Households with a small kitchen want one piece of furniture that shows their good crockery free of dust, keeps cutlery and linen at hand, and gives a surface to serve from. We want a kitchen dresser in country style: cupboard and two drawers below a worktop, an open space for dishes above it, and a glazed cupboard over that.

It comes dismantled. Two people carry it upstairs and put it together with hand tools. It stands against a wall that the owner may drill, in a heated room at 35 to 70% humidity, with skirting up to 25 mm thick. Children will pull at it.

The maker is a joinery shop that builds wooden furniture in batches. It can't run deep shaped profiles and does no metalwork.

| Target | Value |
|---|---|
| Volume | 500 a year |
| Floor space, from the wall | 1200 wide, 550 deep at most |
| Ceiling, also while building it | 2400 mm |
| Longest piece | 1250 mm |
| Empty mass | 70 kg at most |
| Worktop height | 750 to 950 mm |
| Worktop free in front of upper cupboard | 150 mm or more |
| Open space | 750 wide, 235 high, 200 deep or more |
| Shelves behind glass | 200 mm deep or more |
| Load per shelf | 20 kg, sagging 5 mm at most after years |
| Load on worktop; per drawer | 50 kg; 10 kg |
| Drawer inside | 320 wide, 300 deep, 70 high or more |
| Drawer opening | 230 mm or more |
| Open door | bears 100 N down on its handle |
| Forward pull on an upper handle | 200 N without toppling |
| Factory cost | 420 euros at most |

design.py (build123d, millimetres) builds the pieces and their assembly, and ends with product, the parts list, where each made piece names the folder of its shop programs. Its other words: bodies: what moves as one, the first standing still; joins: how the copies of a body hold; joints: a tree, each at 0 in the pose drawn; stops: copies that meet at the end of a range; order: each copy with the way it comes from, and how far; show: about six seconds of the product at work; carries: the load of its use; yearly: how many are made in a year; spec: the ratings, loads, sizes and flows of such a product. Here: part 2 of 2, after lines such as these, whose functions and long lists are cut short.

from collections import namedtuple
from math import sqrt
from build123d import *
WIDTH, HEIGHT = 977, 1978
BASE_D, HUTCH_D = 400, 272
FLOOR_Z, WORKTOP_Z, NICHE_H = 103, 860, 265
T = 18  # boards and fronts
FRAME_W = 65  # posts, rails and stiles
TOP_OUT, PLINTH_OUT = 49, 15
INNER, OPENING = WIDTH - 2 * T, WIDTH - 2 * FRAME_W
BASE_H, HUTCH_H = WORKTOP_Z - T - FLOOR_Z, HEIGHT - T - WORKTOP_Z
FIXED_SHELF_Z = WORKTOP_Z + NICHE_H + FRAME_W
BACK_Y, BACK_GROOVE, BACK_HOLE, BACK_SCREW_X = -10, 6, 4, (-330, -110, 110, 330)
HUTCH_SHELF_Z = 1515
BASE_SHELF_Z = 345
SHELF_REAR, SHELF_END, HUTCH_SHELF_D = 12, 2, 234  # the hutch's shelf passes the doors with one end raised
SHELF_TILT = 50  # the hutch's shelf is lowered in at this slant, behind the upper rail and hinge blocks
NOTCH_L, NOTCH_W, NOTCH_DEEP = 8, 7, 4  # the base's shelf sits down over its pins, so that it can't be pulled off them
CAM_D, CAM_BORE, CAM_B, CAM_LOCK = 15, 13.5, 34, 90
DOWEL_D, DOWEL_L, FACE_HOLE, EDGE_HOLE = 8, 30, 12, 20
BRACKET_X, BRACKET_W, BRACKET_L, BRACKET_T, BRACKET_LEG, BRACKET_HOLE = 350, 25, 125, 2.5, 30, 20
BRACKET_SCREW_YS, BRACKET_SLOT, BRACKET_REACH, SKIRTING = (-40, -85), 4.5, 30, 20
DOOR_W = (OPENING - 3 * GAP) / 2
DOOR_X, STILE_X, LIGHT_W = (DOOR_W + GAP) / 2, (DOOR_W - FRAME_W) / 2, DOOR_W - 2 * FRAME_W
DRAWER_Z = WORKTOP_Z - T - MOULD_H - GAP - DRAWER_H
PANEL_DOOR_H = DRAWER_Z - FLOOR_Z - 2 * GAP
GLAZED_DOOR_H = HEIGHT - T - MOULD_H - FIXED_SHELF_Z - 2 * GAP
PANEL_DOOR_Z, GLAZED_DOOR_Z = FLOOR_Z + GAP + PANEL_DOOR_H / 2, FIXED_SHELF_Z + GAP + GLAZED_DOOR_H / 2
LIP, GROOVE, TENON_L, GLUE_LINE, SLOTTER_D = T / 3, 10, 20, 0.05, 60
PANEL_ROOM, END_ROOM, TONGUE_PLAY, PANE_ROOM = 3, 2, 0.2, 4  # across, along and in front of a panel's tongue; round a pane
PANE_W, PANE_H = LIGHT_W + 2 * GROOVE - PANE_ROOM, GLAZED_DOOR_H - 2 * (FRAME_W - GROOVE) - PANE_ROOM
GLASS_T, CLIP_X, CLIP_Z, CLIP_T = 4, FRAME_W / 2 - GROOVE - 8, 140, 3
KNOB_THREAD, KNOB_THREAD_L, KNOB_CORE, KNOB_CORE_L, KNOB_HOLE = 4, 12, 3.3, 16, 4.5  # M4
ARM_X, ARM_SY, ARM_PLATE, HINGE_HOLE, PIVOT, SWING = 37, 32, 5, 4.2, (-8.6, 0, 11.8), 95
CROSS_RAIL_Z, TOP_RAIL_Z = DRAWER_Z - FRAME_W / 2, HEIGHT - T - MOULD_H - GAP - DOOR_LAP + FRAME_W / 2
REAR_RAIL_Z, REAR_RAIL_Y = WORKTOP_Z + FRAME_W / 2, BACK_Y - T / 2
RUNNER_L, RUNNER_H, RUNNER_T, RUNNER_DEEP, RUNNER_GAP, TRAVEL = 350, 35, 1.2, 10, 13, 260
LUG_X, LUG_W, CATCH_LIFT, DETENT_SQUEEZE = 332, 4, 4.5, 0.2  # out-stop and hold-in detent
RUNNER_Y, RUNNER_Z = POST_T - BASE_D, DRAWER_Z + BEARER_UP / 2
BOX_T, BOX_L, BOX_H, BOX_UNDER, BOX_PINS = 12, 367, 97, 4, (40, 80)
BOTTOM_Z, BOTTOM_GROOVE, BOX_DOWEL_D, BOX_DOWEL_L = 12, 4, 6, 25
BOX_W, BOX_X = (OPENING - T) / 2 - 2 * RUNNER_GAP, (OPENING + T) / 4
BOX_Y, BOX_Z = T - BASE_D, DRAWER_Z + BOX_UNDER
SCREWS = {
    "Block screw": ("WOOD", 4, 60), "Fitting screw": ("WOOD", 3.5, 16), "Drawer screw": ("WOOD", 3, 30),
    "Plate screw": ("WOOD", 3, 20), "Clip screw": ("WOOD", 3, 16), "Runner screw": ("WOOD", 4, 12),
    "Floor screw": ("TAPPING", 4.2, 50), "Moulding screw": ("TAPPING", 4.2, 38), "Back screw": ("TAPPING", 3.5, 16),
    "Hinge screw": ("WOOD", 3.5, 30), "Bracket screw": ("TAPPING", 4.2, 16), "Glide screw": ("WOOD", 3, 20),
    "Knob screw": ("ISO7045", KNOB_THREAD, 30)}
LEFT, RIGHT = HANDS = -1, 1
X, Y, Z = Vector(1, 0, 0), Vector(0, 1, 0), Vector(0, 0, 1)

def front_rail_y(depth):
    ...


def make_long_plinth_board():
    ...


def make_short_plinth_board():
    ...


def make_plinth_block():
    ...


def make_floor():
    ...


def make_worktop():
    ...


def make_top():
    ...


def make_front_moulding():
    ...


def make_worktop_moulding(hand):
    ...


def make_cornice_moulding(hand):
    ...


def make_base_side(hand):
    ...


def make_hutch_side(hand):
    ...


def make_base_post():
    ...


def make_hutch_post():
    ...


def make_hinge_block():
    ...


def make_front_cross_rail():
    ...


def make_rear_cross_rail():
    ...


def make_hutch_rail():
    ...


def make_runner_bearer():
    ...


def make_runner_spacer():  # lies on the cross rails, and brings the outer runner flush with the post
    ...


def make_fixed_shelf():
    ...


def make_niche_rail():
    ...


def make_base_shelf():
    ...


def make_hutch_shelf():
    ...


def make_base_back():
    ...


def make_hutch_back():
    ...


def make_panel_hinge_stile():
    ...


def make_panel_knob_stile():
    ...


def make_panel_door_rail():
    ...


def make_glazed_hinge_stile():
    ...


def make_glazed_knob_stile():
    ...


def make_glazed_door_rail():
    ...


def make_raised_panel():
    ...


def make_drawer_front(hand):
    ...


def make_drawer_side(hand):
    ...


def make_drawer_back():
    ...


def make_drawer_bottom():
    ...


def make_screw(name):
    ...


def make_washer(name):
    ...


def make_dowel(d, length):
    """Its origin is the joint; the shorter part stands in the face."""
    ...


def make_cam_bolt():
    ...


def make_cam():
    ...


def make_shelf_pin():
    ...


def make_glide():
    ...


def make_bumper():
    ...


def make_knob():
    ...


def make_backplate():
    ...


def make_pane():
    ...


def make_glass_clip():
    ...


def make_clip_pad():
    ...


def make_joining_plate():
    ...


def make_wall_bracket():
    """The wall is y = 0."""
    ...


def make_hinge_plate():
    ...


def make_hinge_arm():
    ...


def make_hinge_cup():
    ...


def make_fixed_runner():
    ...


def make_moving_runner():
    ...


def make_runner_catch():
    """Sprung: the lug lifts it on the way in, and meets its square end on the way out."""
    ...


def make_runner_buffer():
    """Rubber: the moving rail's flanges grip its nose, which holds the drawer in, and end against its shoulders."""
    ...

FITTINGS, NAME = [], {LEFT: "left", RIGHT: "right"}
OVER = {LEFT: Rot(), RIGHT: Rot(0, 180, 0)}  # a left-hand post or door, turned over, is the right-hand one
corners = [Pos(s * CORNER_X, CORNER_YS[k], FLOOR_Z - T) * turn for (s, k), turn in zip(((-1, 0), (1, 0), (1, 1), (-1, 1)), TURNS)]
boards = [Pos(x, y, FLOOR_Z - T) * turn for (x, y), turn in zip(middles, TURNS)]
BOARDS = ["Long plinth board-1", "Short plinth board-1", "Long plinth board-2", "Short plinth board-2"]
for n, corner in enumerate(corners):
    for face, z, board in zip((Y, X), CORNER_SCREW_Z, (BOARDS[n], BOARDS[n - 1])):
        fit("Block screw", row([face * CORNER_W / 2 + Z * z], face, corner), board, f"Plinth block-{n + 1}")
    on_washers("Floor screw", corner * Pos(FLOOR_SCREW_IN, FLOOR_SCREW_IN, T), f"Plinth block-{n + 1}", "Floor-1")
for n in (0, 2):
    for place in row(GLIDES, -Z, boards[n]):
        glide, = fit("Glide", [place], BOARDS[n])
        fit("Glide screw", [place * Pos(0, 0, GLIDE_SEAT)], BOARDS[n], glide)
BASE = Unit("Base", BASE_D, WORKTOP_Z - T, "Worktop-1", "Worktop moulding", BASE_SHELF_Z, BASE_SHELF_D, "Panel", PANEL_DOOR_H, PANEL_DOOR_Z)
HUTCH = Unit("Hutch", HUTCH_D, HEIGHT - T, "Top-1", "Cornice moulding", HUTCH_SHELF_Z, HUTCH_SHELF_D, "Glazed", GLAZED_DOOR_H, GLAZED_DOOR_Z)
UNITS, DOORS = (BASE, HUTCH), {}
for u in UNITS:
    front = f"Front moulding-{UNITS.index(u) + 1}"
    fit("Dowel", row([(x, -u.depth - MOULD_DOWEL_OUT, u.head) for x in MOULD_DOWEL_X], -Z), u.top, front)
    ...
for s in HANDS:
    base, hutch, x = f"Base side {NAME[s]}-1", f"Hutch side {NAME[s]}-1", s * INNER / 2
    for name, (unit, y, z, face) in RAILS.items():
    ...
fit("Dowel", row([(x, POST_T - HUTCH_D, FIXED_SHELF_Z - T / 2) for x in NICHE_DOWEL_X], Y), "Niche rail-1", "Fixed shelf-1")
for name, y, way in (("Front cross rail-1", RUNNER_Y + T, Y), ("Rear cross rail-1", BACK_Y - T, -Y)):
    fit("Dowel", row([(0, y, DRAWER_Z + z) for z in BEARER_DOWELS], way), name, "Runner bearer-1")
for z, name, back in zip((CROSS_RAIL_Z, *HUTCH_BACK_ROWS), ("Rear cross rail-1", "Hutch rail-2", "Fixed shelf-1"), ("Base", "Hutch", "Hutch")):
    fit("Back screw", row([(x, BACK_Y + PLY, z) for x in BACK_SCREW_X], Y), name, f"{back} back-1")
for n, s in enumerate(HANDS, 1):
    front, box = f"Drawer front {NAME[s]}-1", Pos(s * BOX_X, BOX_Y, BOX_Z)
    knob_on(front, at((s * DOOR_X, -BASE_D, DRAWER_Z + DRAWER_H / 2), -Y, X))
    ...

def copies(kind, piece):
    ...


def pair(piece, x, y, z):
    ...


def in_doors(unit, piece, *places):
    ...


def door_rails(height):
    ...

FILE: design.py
if __name__ == "__main__":
    assembly = Compound(children=[
        *[place * make_long_plinth_board() for place in boards[0::2]],  # Long plinth board
        *[place * make_short_plinth_board() for place in boards[1::2]],  # Short plinth board
        *[place * make_plinth_block() for place in corners],  # Plinth block

        Pos(0, 0, FLOOR_Z) * make_floor(),  # Floor-1
        Pos(-INNER / 2, 0, FLOOR_Z) * make_base_side(LEFT),  # Base side left-1
        Pos(INNER / 2, 0, FLOOR_Z) * make_base_side(RIGHT),  # Base side right-1
        *pair(make_base_post(), (WIDTH - FRAME_W) / 2, -BASE_D, FLOOR_Z + BASE_H / 2),  # Base post
        Pos(0, front_rail_y(BASE_D), CROSS_RAIL_Z) * make_front_cross_rail(),  # Front cross rail-1
        Pos(0, REAR_RAIL_Y, CROSS_RAIL_Z) * Rot(0, 0, 180) * make_rear_cross_rail(),  # Rear cross rail-1
        Pos(0, RUNNER_Y, DRAWER_Z) * make_runner_bearer(),  # Runner bearer-1
        *copies("Runner spacer", make_runner_spacer()),  # Runner spacer
        Pos(0, -SHELF_REAR, BASE_SHELF_Z - NOTCH_DEEP) * make_base_shelf(),  # Base shelf-1
        Pos(0, BACK_Y, FLOOR_Z - BACK_GROOVE) * make_base_back(),  # Base back-1
        Pos(0, 0, BASE.head) * Rot(0, 180, 0) * make_worktop(),  # Worktop-1
        *[Pos(0, -u.depth, u.head) * make_front_moulding() for u in UNITS],  # Front moulding
        Pos(-WIDTH / 2, 0, BASE.head) * Rot(0, 0, -90) * make_worktop_moulding(LEFT),  # Worktop moulding left-1
        Pos(WIDTH / 2, 0, BASE.head) * Rot(0, 0, 90) * make_worktop_moulding(RIGHT),  # Worktop moulding right-1
        Pos(-INNER / 2, 0, WORKTOP_Z) * make_hutch_side(LEFT),  # Hutch side left-1
        Pos(INNER / 2, 0, WORKTOP_Z) * make_hutch_side(RIGHT),  # Hutch side right-1
        *pair(make_hutch_post(), (WIDTH - FRAME_W) / 2, -HUTCH_D, WORKTOP_Z + HUTCH_H / 2),  # Hutch post
        Pos(0, front_rail_y(HUTCH_D), TOP_RAIL_Z) * make_hutch_rail(),  # Hutch rail-1
        Pos(0, REAR_RAIL_Y, REAR_RAIL_Z) * make_hutch_rail(),  # Hutch rail-2
        Pos(0, 0, FIXED_SHELF_Z - T / 2) * make_fixed_shelf(),  # Fixed shelf-1
        Pos(0, -HUTCH_D, FIXED_SHELF_Z) * make_niche_rail(),  # Niche rail-1
        Pos(0, -SHELF_REAR, HUTCH_SHELF_Z) * make_hutch_shelf(),  # Hutch shelf-1
        Pos(0, BACK_Y, WORKTOP_Z) * make_hutch_back(),  # Hutch back-1
        Pos(0, 0, HUTCH.head) * Rot(0, 180, 0) * make_top(),  # Top-1
        Pos(-WIDTH / 2, 0, HUTCH.head) * Rot(0, 0, -90) * make_cornice_moulding(LEFT),  # Cornice moulding left-1
        Pos(WIDTH / 2, 0, HUTCH.head) * Rot(0, 0, 90) * make_cornice_moulding(RIGHT),  # Cornice moulding right-1
        *in_doors(BASE, make_panel_hinge_stile(), Pos(-STILE_X, 0, 0)),  # Panel hinge stile
        *in_doors(BASE, make_panel_knob_stile(), Pos(STILE_X, 0, 0) * OVER[RIGHT]),  # Panel knob stile
        *in_doors(BASE, make_panel_door_rail(), *door_rails(PANEL_DOOR_H)),  # Panel door rail
        *pair(make_raised_panel(), DOOR_X, -BASE_D, PANEL_DOOR_Z - END_ROOM / 2),  # Raised panel
        *in_doors(HUTCH, make_glazed_hinge_stile(), Pos(-STILE_X, 0, 0)),  # Glazed hinge stile
        *in_doors(HUTCH, make_glazed_knob_stile(), Pos(STILE_X, 0, 0) * OVER[RIGHT]),  # Glazed knob stile
        *in_doors(HUTCH, make_glazed_door_rail(), *door_rails(GLAZED_DOOR_H)),  # Glazed door rail
        *pair(make_pane(), DOOR_X, LIP - HUTCH_D, GLAZED_DOOR_Z - PANE_ROOM / 2),  # Pane
        Pos(-DOOR_X, -BASE_D, DRAWER_Z) * make_drawer_front(LEFT),  # Drawer front left-1
        Pos(DOOR_X, -BASE_D, DRAWER_Z) * make_drawer_front(RIGHT),  # Drawer front right-1
        *[Pos(s * BOX_X - (BOX_W - BOX_T) / 2, BOX_Y, BOX_Z) * make_drawer_side(LEFT) for s in HANDS],  # Drawer side left
        *[Pos(s * BOX_X + (BOX_W - BOX_T) / 2, BOX_Y, BOX_Z) * make_drawer_side(RIGHT) for s in HANDS],  # Drawer side right
        *[Pos(s * BOX_X, BOX_Y + BOX_L - BOX_T / 2, BOX_Z) * make_drawer_back() for s in HANDS],  # Drawer back
        *[Pos(s * BOX_X, BOX_Y + (BOX_L - BOX_T) / 2, BOX_Z + BOTTOM_Z) * make_drawer_bottom() for s in HANDS],  # Drawer bottom
        *copies("Knob", make_knob()),  # Knob
        *copies("Backplate", make_backplate()),  # Backplate
        *copies("Hinge block", make_hinge_block()),  # Hinge block
        *copies("Hinge plate", make_hinge_plate()),  # Hinge plate
        *copies("Hinge arm", make_hinge_arm()),  # Hinge arm
        *copies("Hinge cup", make_hinge_cup()),  # Hinge cup
        *copies("Fixed runner", make_fixed_runner()),  # Fixed runner
        *copies("Moving runner", make_moving_runner()),  # Moving runner
        *copies("Runner catch", make_runner_catch()),  # Runner catch
        *copies("Runner buffer", make_runner_buffer()),  # Runner buffer
        *copies("Glass clip", make_glass_clip()),  # Glass clip
        *copies("Clip pad", make_clip_pad()),  # Clip pad
        *copies("Joining plate", make_joining_plate()),  # Joining plate
        *copies("Wall bracket", make_wall_bracket()),  # Wall bracket
        *copies("Cam", make_cam()),  # Cam
        *copies("Cam bolt", make_cam_bolt()),  # Cam bolt
        *copies("Dowel", make_dowel(DOWEL_D, DOWEL_L)),  # Dowel
        *copies("Drawer dowel", make_dowel(BOX_DOWEL_D, BOX_DOWEL_L)),  # Drawer dowel
        *copies("Shelf pin", make_shelf_pin()),  # Shelf pin
        *copies("Glide", make_glide()),  # Glide
        *copies("Bumper", make_bumper()),  # Bumper
        *copies("Wide washer", make_washer("Wide washer")),  # Wide washer
        *copies("Spring washer", make_washer("Spring washer")),  # Spring washer
        *copies("Block screw", make_screw("Block screw")),  # Block screw
        *copies("Fitting screw", make_screw("Fitting screw")),  # Fitting screw
        *copies("Hinge screw", make_screw("Hinge screw")),  # Hinge screw
        *copies("Bracket screw", make_screw("Bracket screw")),  # Bracket screw
        *copies("Drawer screw", make_screw("Drawer screw")),  # Drawer screw
        *copies("Plate screw", make_screw("Plate screw")),  # Plate screw
        *copies("Glide screw", make_screw("Glide screw")),  # Glide screw
        *copies("Clip screw", make_screw("Clip screw")),  # Clip screw
        *copies("Runner screw", make_screw("Runner screw")),  # Runner screw
        *copies("Floor screw", make_screw("Floor screw")),  # Floor screw
        *copies("Moulding screw", make_screw("Moulding screw")),  # Moulding screw
        *copies("Back screw", make_screw("Back screw")),  # Back screw
        *copies("Knob screw", make_screw("Knob screw")),  # Knob screw
    ])


# ---------------------------------------------------------------- The product
def made(material, finish, *names):
    return {name: {"folder": name.lower().replace(" ", "_"), "material": material, "finish": finish} for name in names}


def bought(name, material, finish, **more):
    return {"bought": name, "material": material, "finish": finish, **more}


def both(*names):
    return [f"{name} {hand}" for name in names for hand in NAME.values()]


# Steps of assembly
def step(names, way, travel):
    return {"put": names, "from": [round(c) for c in way], "travel": travel}


def put(name, way, travel=60):
    return [step([name], way, travel)]


def group(name, *steps):
    return [{"group": name, "steps": sum(steps, [])}]


def first(name):
    return [{"put": [name]}]


def axis(fitting):
    return Plane(fitting.place).z_dir

def drive(fittings, sense=1):
    """Puts small parts in along their axes, those of one direction in one step."""
    ways = sorted({tuple(round(c) for c in axis(f) * sense) for f in fittings})
    return [step([f.name for f in fittings if axis(f) * sense == Vector(way)], way, 100) for way in ways]


def standing(host, *kinds):
    return [f for f in FITTINGS if f.into == host and f.kind in kinds]


def plug(host, way=None):
    """The dowels, bolts and pins of one board, or those of one of its faces."""
    parts = standing(host, "Dowel", "Drawer dowel", "Cam bolt", "Shelf pin")
    return drive([f for f in parts if way is None or axis(f) == way])


def screw(*names):
    """The screws that hold these copies, after their washers."""
    parts = [f for f in FITTINGS if f.holds in names]
    return [s for kinds in (["Wide washer"], ["Spring washer"], SCREWS) for s in drive([f for f in parts if f.kind in kinds])]


def lock(host, where=lambda cam: True):
    return [{**step([f.name], axis(f), 100), "turn": {"at": list(f.place.position), "axis": list(axis(f)), "angle": CAM_LOCK}}
            for f in standing(host, "Cam") if where(f)]


def mount(host, *kinds, way=None):
    """Puts fittings on a board and screws them down."""
    parts = standing(host, *kinds)
    return ([step([f.name for f in parts], way, 65)] if way else drive(parts)) + screw(*[f.name for f in parts])


def fit_knob(front):
    plate, = standing(front, "Backplate")
    return drive([plate]) + drive(standing(plate.name, "Knob")) + screw(front)


def side_group(u, n, s):
    panel, post = f"{u.name} side {NAME[s]}-1", f"{u.name} post-{n}"
    plates = [mount(block.name, "Hinge plate") for block in standing(post, "Hinge block")]
    return group(f"{u.name} side {n}", first(panel), put(post, -Y), mount(post, "Hinge block", way=-s * X), *plates, plug(panel))


def mouldings(u):
    return [f"Front moulding-{UNITS.index(u) + 1}", *[name + "-1" for name in both(u.moulding)]]


def top_group(u):
    return group(f"{u.name} top", first(u.top), plug(u.top, -Z), *[put(name, -Z, 100) for name in mouldings(u)])


def lock_feet(u):
    """The cams at the lower ends of the sides."""
    return [s for name in both(f"{u.name} side") for s in lock(name + "-1", lambda cam: cam.place.position.Z < u.door_z)]


def fit_back(u):
    back = f"{u.name} back-1"
    return put(back, Z, HUTCH_H + 20) + screw(back)


def lay_base_shelf():
    """In from the rear above its pins, then down over them."""
    return [{"put": ["Base shelf-1"], "path": [Z * T, Y * BASE_D]}]


def lower_hutch_shelf():
    """From above with its front edge raised, once the hutch is fast on the base."""
    tilt = {"at": [0, -SHELF_REAR, HUTCH_SHELF_Z + T], "axis": [-1, 0, 0], "angle": SHELF_TILT}
    return [{**step(["Hutch shelf-1"], Z, HEIGHT - HUTCH_SHELF_Z), "turn": tilt}]


def fit_top(u):
    sides = [name + "-1" for name in both(f"{u.name} side")]
    inside = sum([lock(name, lambda cam: cam.place.position.Z > u.door_z) for name in sides], screw(*sides))
    for s in inside:  # these are reached through the drawer or door opening
        s["path"] = [Vector(s.pop("from")) * s.pop("travel"), -Z * 100, -Y * u.depth]
    return top_group(u) + put(f"@{u.name} top", Z, 100) + inside


def door_parts(u, n):
    return (f"{u.door} hinge stile-{n}", f"{u.door} knob stile-{n}", [f"{u.door} door rail-{2 * n - k}" for k in (0, 1)],
            f"Raised panel-{n}" if u is BASE else f"Pane-{n}")


def hang_door(u, n, s):
    hung, free, rails, infill = door_parts(u, n)
    cups = standing(hung, "Hinge cup")
    frame = first(hung) + [step(rails, -s * X, 60)]
    if u is BASE:
        frame += put(infill, -s * X, DOOR_W) + put(free, -s * X)
    else:
        frame += put(free, -s * X) + put(infill, Y) + mount(hung, "Glass clip", "Clip pad") + mount(free, "Glass clip", "Clip pad")
    hinges = [step([cup.name, cup.holds], Y, 30) for cup in cups] + screw(*[cup.name for cup in cups])
    name = f"{u.door} door {n}"
    return group(name, frame, fit_knob(free), drive(standing(free, "Bumper"), -1), hinges) + put("@" + name, -Y, 150)


def drawer_parts(n, s):
    return f"Drawer front {NAME[s]}-1", [f"{name}-{n}" for name in both("Drawer side")], f"Drawer back-{n}", f"Drawer bottom-{n}"


def on_runners(kind, sides):
    """The catches or buffers that meet one drawer's moving rails."""
    rails = [standing(name, "Moving runner")[0].name for name in sides]
    return [f for f in FITTINGS if f.kind == kind and f.holds in rails]


def run_in_drawer(n, s):
    front, sides, back, bottom = drawer_parts(n, s)
    runners = [mount(name, "Moving runner", way=k * X) for name, k in zip(sides, HANDS)]
    catches = {f.name: list(Plane(f.place).y_dir * CATCH_LIFT) for f in on_runners("Runner catch", sides)}
    return (group(f"drawer {n}", first(front), fit_knob(front), plug(front), [step(sides, Y, 60)],
                  put(bottom, Y, BOX_L + 20), put(back, Y), screw(*sides), *runners)
            + [{**step([f"@drawer {n}"], -Y, BASE_D), "aside": catches}])


def with_fittings(names):
    for f in FITTINGS:
        if f.into in names:
            names.append(f.name)
    return names


# Bodies, joints and joins
SIDES = list(enumerate(HANDS, 1))
FIXED_RUNNER = "Fixed runner", "Runner catch", "Runner buffer"
CORNERS = [f"Plinth block-{n}" for n in (1, 2, 3, 4)]
bodies, joints, stops, joins = {"carcass": ["Floor-1"]}, [], [], []
for n, s in SIDES:
    for u, stop in zip(UNITS, ("Front cross rail-1", "Hutch rail-1")):
        hung, free, rails, infill = door_parts(u, n)
        name, cup = f"{NAME[s]} {u.door.lower()} door", standing(hung, "Hinge cup")[0]
        bodies[name] = with_fittings([hung, free, *rails, infill])
        joints.append({"name": name, "type": "hinge", "on": "carcass", "moves": name, "at": list((cup.place * Pos(PIVOT)).position),
                       "axis": [0, 0, s], "range": [0, SWING], "holds_by": [cup.name, cup.holds]})
        stops.append({"joint": name, "at": 0, "between": [standing(free, "Bumper")[0].name, stop]})
        joins += [[a, b, "glue"] for a in (hung, free) for b in rails]
        joins.append([infill, rails[s == LEFT], "rests"])  # on the lower rail; a pane is also pressed by its clips
        joins.append([f"{u.name} post-{n}", f"{u.name} side {NAME[s]}-1", "glue"])
    front, sides, back, bottom = drawer_parts(n, s)
    name = f"{NAME[s]} drawer"
    bodies[name] = with_fittings([front, *sides, back, bottom])
    buffers, catches = on_runners("Runner buffer", sides), on_runners("Runner catch", sides)
    joints.append({"name": name, "type": "slide", "on": "carcass", "moves": name, "at": [s * BOX_X, BOX_Y, RUNNER_Z], "axis": [0, -1, 0],
                   "range": [0, TRAVEL], "holds_by": [buffers[0].name, buffers[0].holds]})
    stops += [{"joint": name, "at": end, "between": [f.holds, f.name]} for end, f in ((0, buffers[0]), (TRAVEL, catches[0]))]
joins += [[block, BOARDS[n - k], "glue"] for n, block in enumerate(CORNERS) for k in (0, 1)]
joins.append(["Niche rail-1", "Fixed shelf-1", "glue"])
joins += [[mouldings(u)[0], other, "glue"] for u in UNITS for other in (u.top, *mouldings(u)[1:])]  # to the top, and at both mitres
for f in FITTINGS:
    if f.kind in ("Drawer dowel", "Hinge block"):
        joins += [[f.name, f.into, "glue"], [f.name, f.holds, "glue"]]
    elif f.kind == "Dowel":  # one end stays dry beside a cam and in the rear of the bearer
        fast = "moulding" in f.holds or f.into in ("Niche rail-1", "Front cross rail-1")
        joins += [[f.name, board, "glue"] for board in ((f.into, f.holds) if fast else (f.into,))]
    elif f.kind == "Bumper":
        joins.append([f.name, f.into, "glue"])
    elif f.kind == "Shelf pin":
        joins.append([f.holds, f.name, "rests"])
    elif f.kind == "Hinge arm":
        joins.append([f.name, f.into, "snap"])

GREY, HONEY, BRASS = "#96938d paint", "#b07c36 pine", "#6e5a38 antique brass"
HINGE = "clip-on cup hinge 35 mm with mounting plate, inset, self-closing spring, 95 deg"
RUNNER = "ball-bearing drawer runner 35 x 350, opens 260, hold-in detent 8 N, out-stop with release catch, 25 kg a pair"
CLIP = "glass retainer clip 22 x 13 with rubber pad"
product = {
    "name": "Pine kitchen dresser",
    "yearly": 500,
    "pieces": {
        **made("pine", HONEY, "Long plinth board", "Short plinth board", "Floor", "Worktop", "Top", "Front moulding",
               *both("Worktop moulding", "Cornice moulding")),
        **made("pine", GREY, *both("Base side", "Hutch side", "Drawer front"), "Base post", "Hutch post", "Hinge block", "Front cross rail",
               "Rear cross rail", "Hutch rail", "Fixed shelf", "Niche rail", "Base shelf", "Hutch shelf", "Panel hinge stile",
               "Panel knob stile", "Panel door rail", "Raised panel", "Glazed hinge stile", "Glazed knob stile", "Glazed door rail"),
        **made("pine", "pine", "Plinth block", "Runner bearer", "Runner spacer"),
        **made("plywood", GREY, "Base back", "Hutch back"),
        **made("plywood", "plywood", *both("Drawer side"), "Drawer back", "Drawer bottom"),
        "Knob": bought("furniture knob 28, M4, die-cast zinc, antique brass", "zinc", BRASS, grams=18,
                       threads=[{"male": False, "d": KNOB_THREAD, "pitch": 0.7, "from": [0, 0, 0], "to": [0, 0, KNOB_THREAD_L]}]),
        "Backplate": bought("diamond backplate 84 x 38 for a furniture knob, die-cast zinc, antique brass", "zinc", BRASS, grams=27),
        "Pane": bought(f"toughened glass pane {PANE_W:g} x {PANE_H:g} x {GLASS_T}", "glass", "clear", grams=1710),
        "Glass clip": bought(CLIP, "PA6", "grey plastic", grams=1.2),
        "Clip pad": bought(CLIP, "rubber", "grey rubber", grams=0.2),
        **{f"Hinge {part}": bought(HINGE, "mild steel", "nickel-plated steel", grams=g) for part, g in (("plate", 18), ("arm", 30), ("cup", 19))},
        "Fixed runner": bought(RUNNER, "mild steel", "zinc steel", grams=185),
        "Moving runner": bought(RUNNER, "mild steel", "zinc steel", grams=135),
        "Runner catch": bought(RUNNER, "acetal (POM)", "black plastic", grams=0.6),
        "Runner buffer": bought(RUNNER, "rubber", "black rubber", grams=3),
        "Joining plate": bought("four-hole joining plate 160 x 15 x 2", "mild steel", "zinc steel", grams=36),
        # The dresser stands by itself, but is also tied to the wall; the two 5 mm screws and plugs are chosen for that wall
        "Wall bracket": bought("slotted anti-tip angle bracket 125 x 30 x 25 x 2.5, adjusts by 30", "mild steel", "zinc steel", grams=68),
        "Cam": bought("cabinet cam fitting 15 x 13, board 18, for bolt 24 or 34, zinc", "zinc", "zinc", grams=7.9),
        "Cam bolt": bought("cam connector bolt 34, wood thread, 5 mm hole, for 15 mm cam", "zinc steel", "zinc steel", grams=8.7,
                           threads=[{"male": True, "d": 6.2, "pitch": -2.2, "from": [0, 0, 0], "to": [0, 0, -11]}]),
        "Dowel": bought("beech dowel 8 x 30", "beech", "beech", grams=1),
        "Drawer dowel": bought("beech dowel 6 x 25", "beech", "beech", grams=0.5),
        "Shelf pin": bought("shelf support pin 5 x 16, steel, 15 kg", "mild steel", "nickel", grams=2.7),
        "Glide": bought("furniture glide 16 x 4", "PA6", "brown plastic", grams=0.7),
        "Bumper": {"bought": "FOOT 7x4"},
        "Wide washer": bought("large or penny washer ISO7093 M4, 12 x 1, zinc steel", "mild steel", "zinc steel", grams=0.77),
        "Spring washer": {"bought": "DIN137 M4"},
        **{name: {"bought": f"{standard} {'M' * (standard == 'ISO7045')}{d}x{length}"} for name, (standard, d, length) in SCREWS.items()},
    },
    "bodies": bodies,
    "joins": joins,
    "joints": joints,
    "stops": stops,
    "order": [
        *group("plinth", first(BOARDS[0]), [step(CORNERS[:2], Y, 60)], put(BOARDS[1], X), put(BOARDS[3], -X), [step(CORNERS[2:], Y, 80)],
               put(BOARDS[2], Y), screw(*CORNERS), mount(BOARDS[0], "Glide"), mount(BOARDS[2], "Glide")),
        *first("@plinth"), *put("Floor-1", Z), *screw("Floor-1"), *plug("Floor-1"),
        *group("rear rail", first("Rear cross rail-1"), plug("Rear cross rail-1")),
        *group("drawer frame", first("Front cross rail-1"), plug("Front cross rail-1"), put("Runner bearer-1", Y), put("@rear rail", Y),
               mount("Runner bearer-1", *FIXED_RUNNER)),
        *[s for u in UNITS for n, hand in SIDES for s in side_group(u, n, hand)],
        *group("base", first("@drawer frame"), put("@Base side 1", -X, 100), put("@Base side 2", X, 100),
               lock("Front cross rail-1"), lock("Rear cross rail-1")),
        *put("@base", Z), *lock_feet(BASE),
        *[s for n, hand in SIDES for s in mount(f"Base side {NAME[hand]}-1", "Runner spacer", way=-hand * X) + mount(f"Runner spacer-{n}", *FIXED_RUNNER)],
        *lay_base_shelf(), *fit_back(BASE), *fit_top(BASE), *plug("Worktop-1", Z),
        *group("fixed shelf", first("Niche rail-1"), plug("Niche rail-1"), put("Fixed shelf-1", Y)),
        *group("hutch", first("@Hutch side 1"), put("@fixed shelf", X, 100), [step(["Hutch rail-1", "Hutch rail-2"], X, 100)],
               put("@Hutch side 2", X, 100), lock("Fixed shelf-1"), lock("Hutch rail-1"), lock("Hutch rail-2"), fit_back(HUTCH)),
        *put("@hutch", Z), *lock_feet(HUTCH), *[s for name in both("Base side") for s in mount(name + "-1", "Joining plate")],
        *lower_hutch_shelf(), *fit_top(HUTCH), *mount("Top-1", "Wall bracket"),  # the buyer's wall screws go in here, before doors and drawers
        *[s for u in UNITS for n, hand in SIDES for s in hang_door(u, n, hand)],
        *[s for n, hand in SIDES for s in run_in_drawer(n, hand)],
    ],
    "show": [
        {"move": {"left glazed door": SWING, "right glazed door": SWING}, "seconds": 1.5},
        {"move": {"left drawer": TRAVEL, "right drawer": TRAVEL / 2}, "seconds": 1.2},
        {"move": {"left panel door": SWING, "right panel door": SWING}, "seconds": 1.5},
        {"move": {joint["name"]: 0 for joint in joints}, "seconds": 1.8}],
    "carries": [{"on": ["Hutch shelf-1"], "newtons": 200}, {"on": ["Base shelf-1"], "newtons": 200}, {"on": ["Fixed shelf-1"], "newtons": 200},
                {"on": ["Worktop-1"], "newtons": 500}, {"on": ["Drawer bottom-1"], "newtons": 100}, {"on": ["Drawer bottom-2"], "newtons": 100}],
    "spec": {"size": [WIDTH + 2 * TOP_OUT, BASE_D + TOP_OUT + SKIRTING, HEIGHT + BRACKET_LEG], "grams": 60500},
}
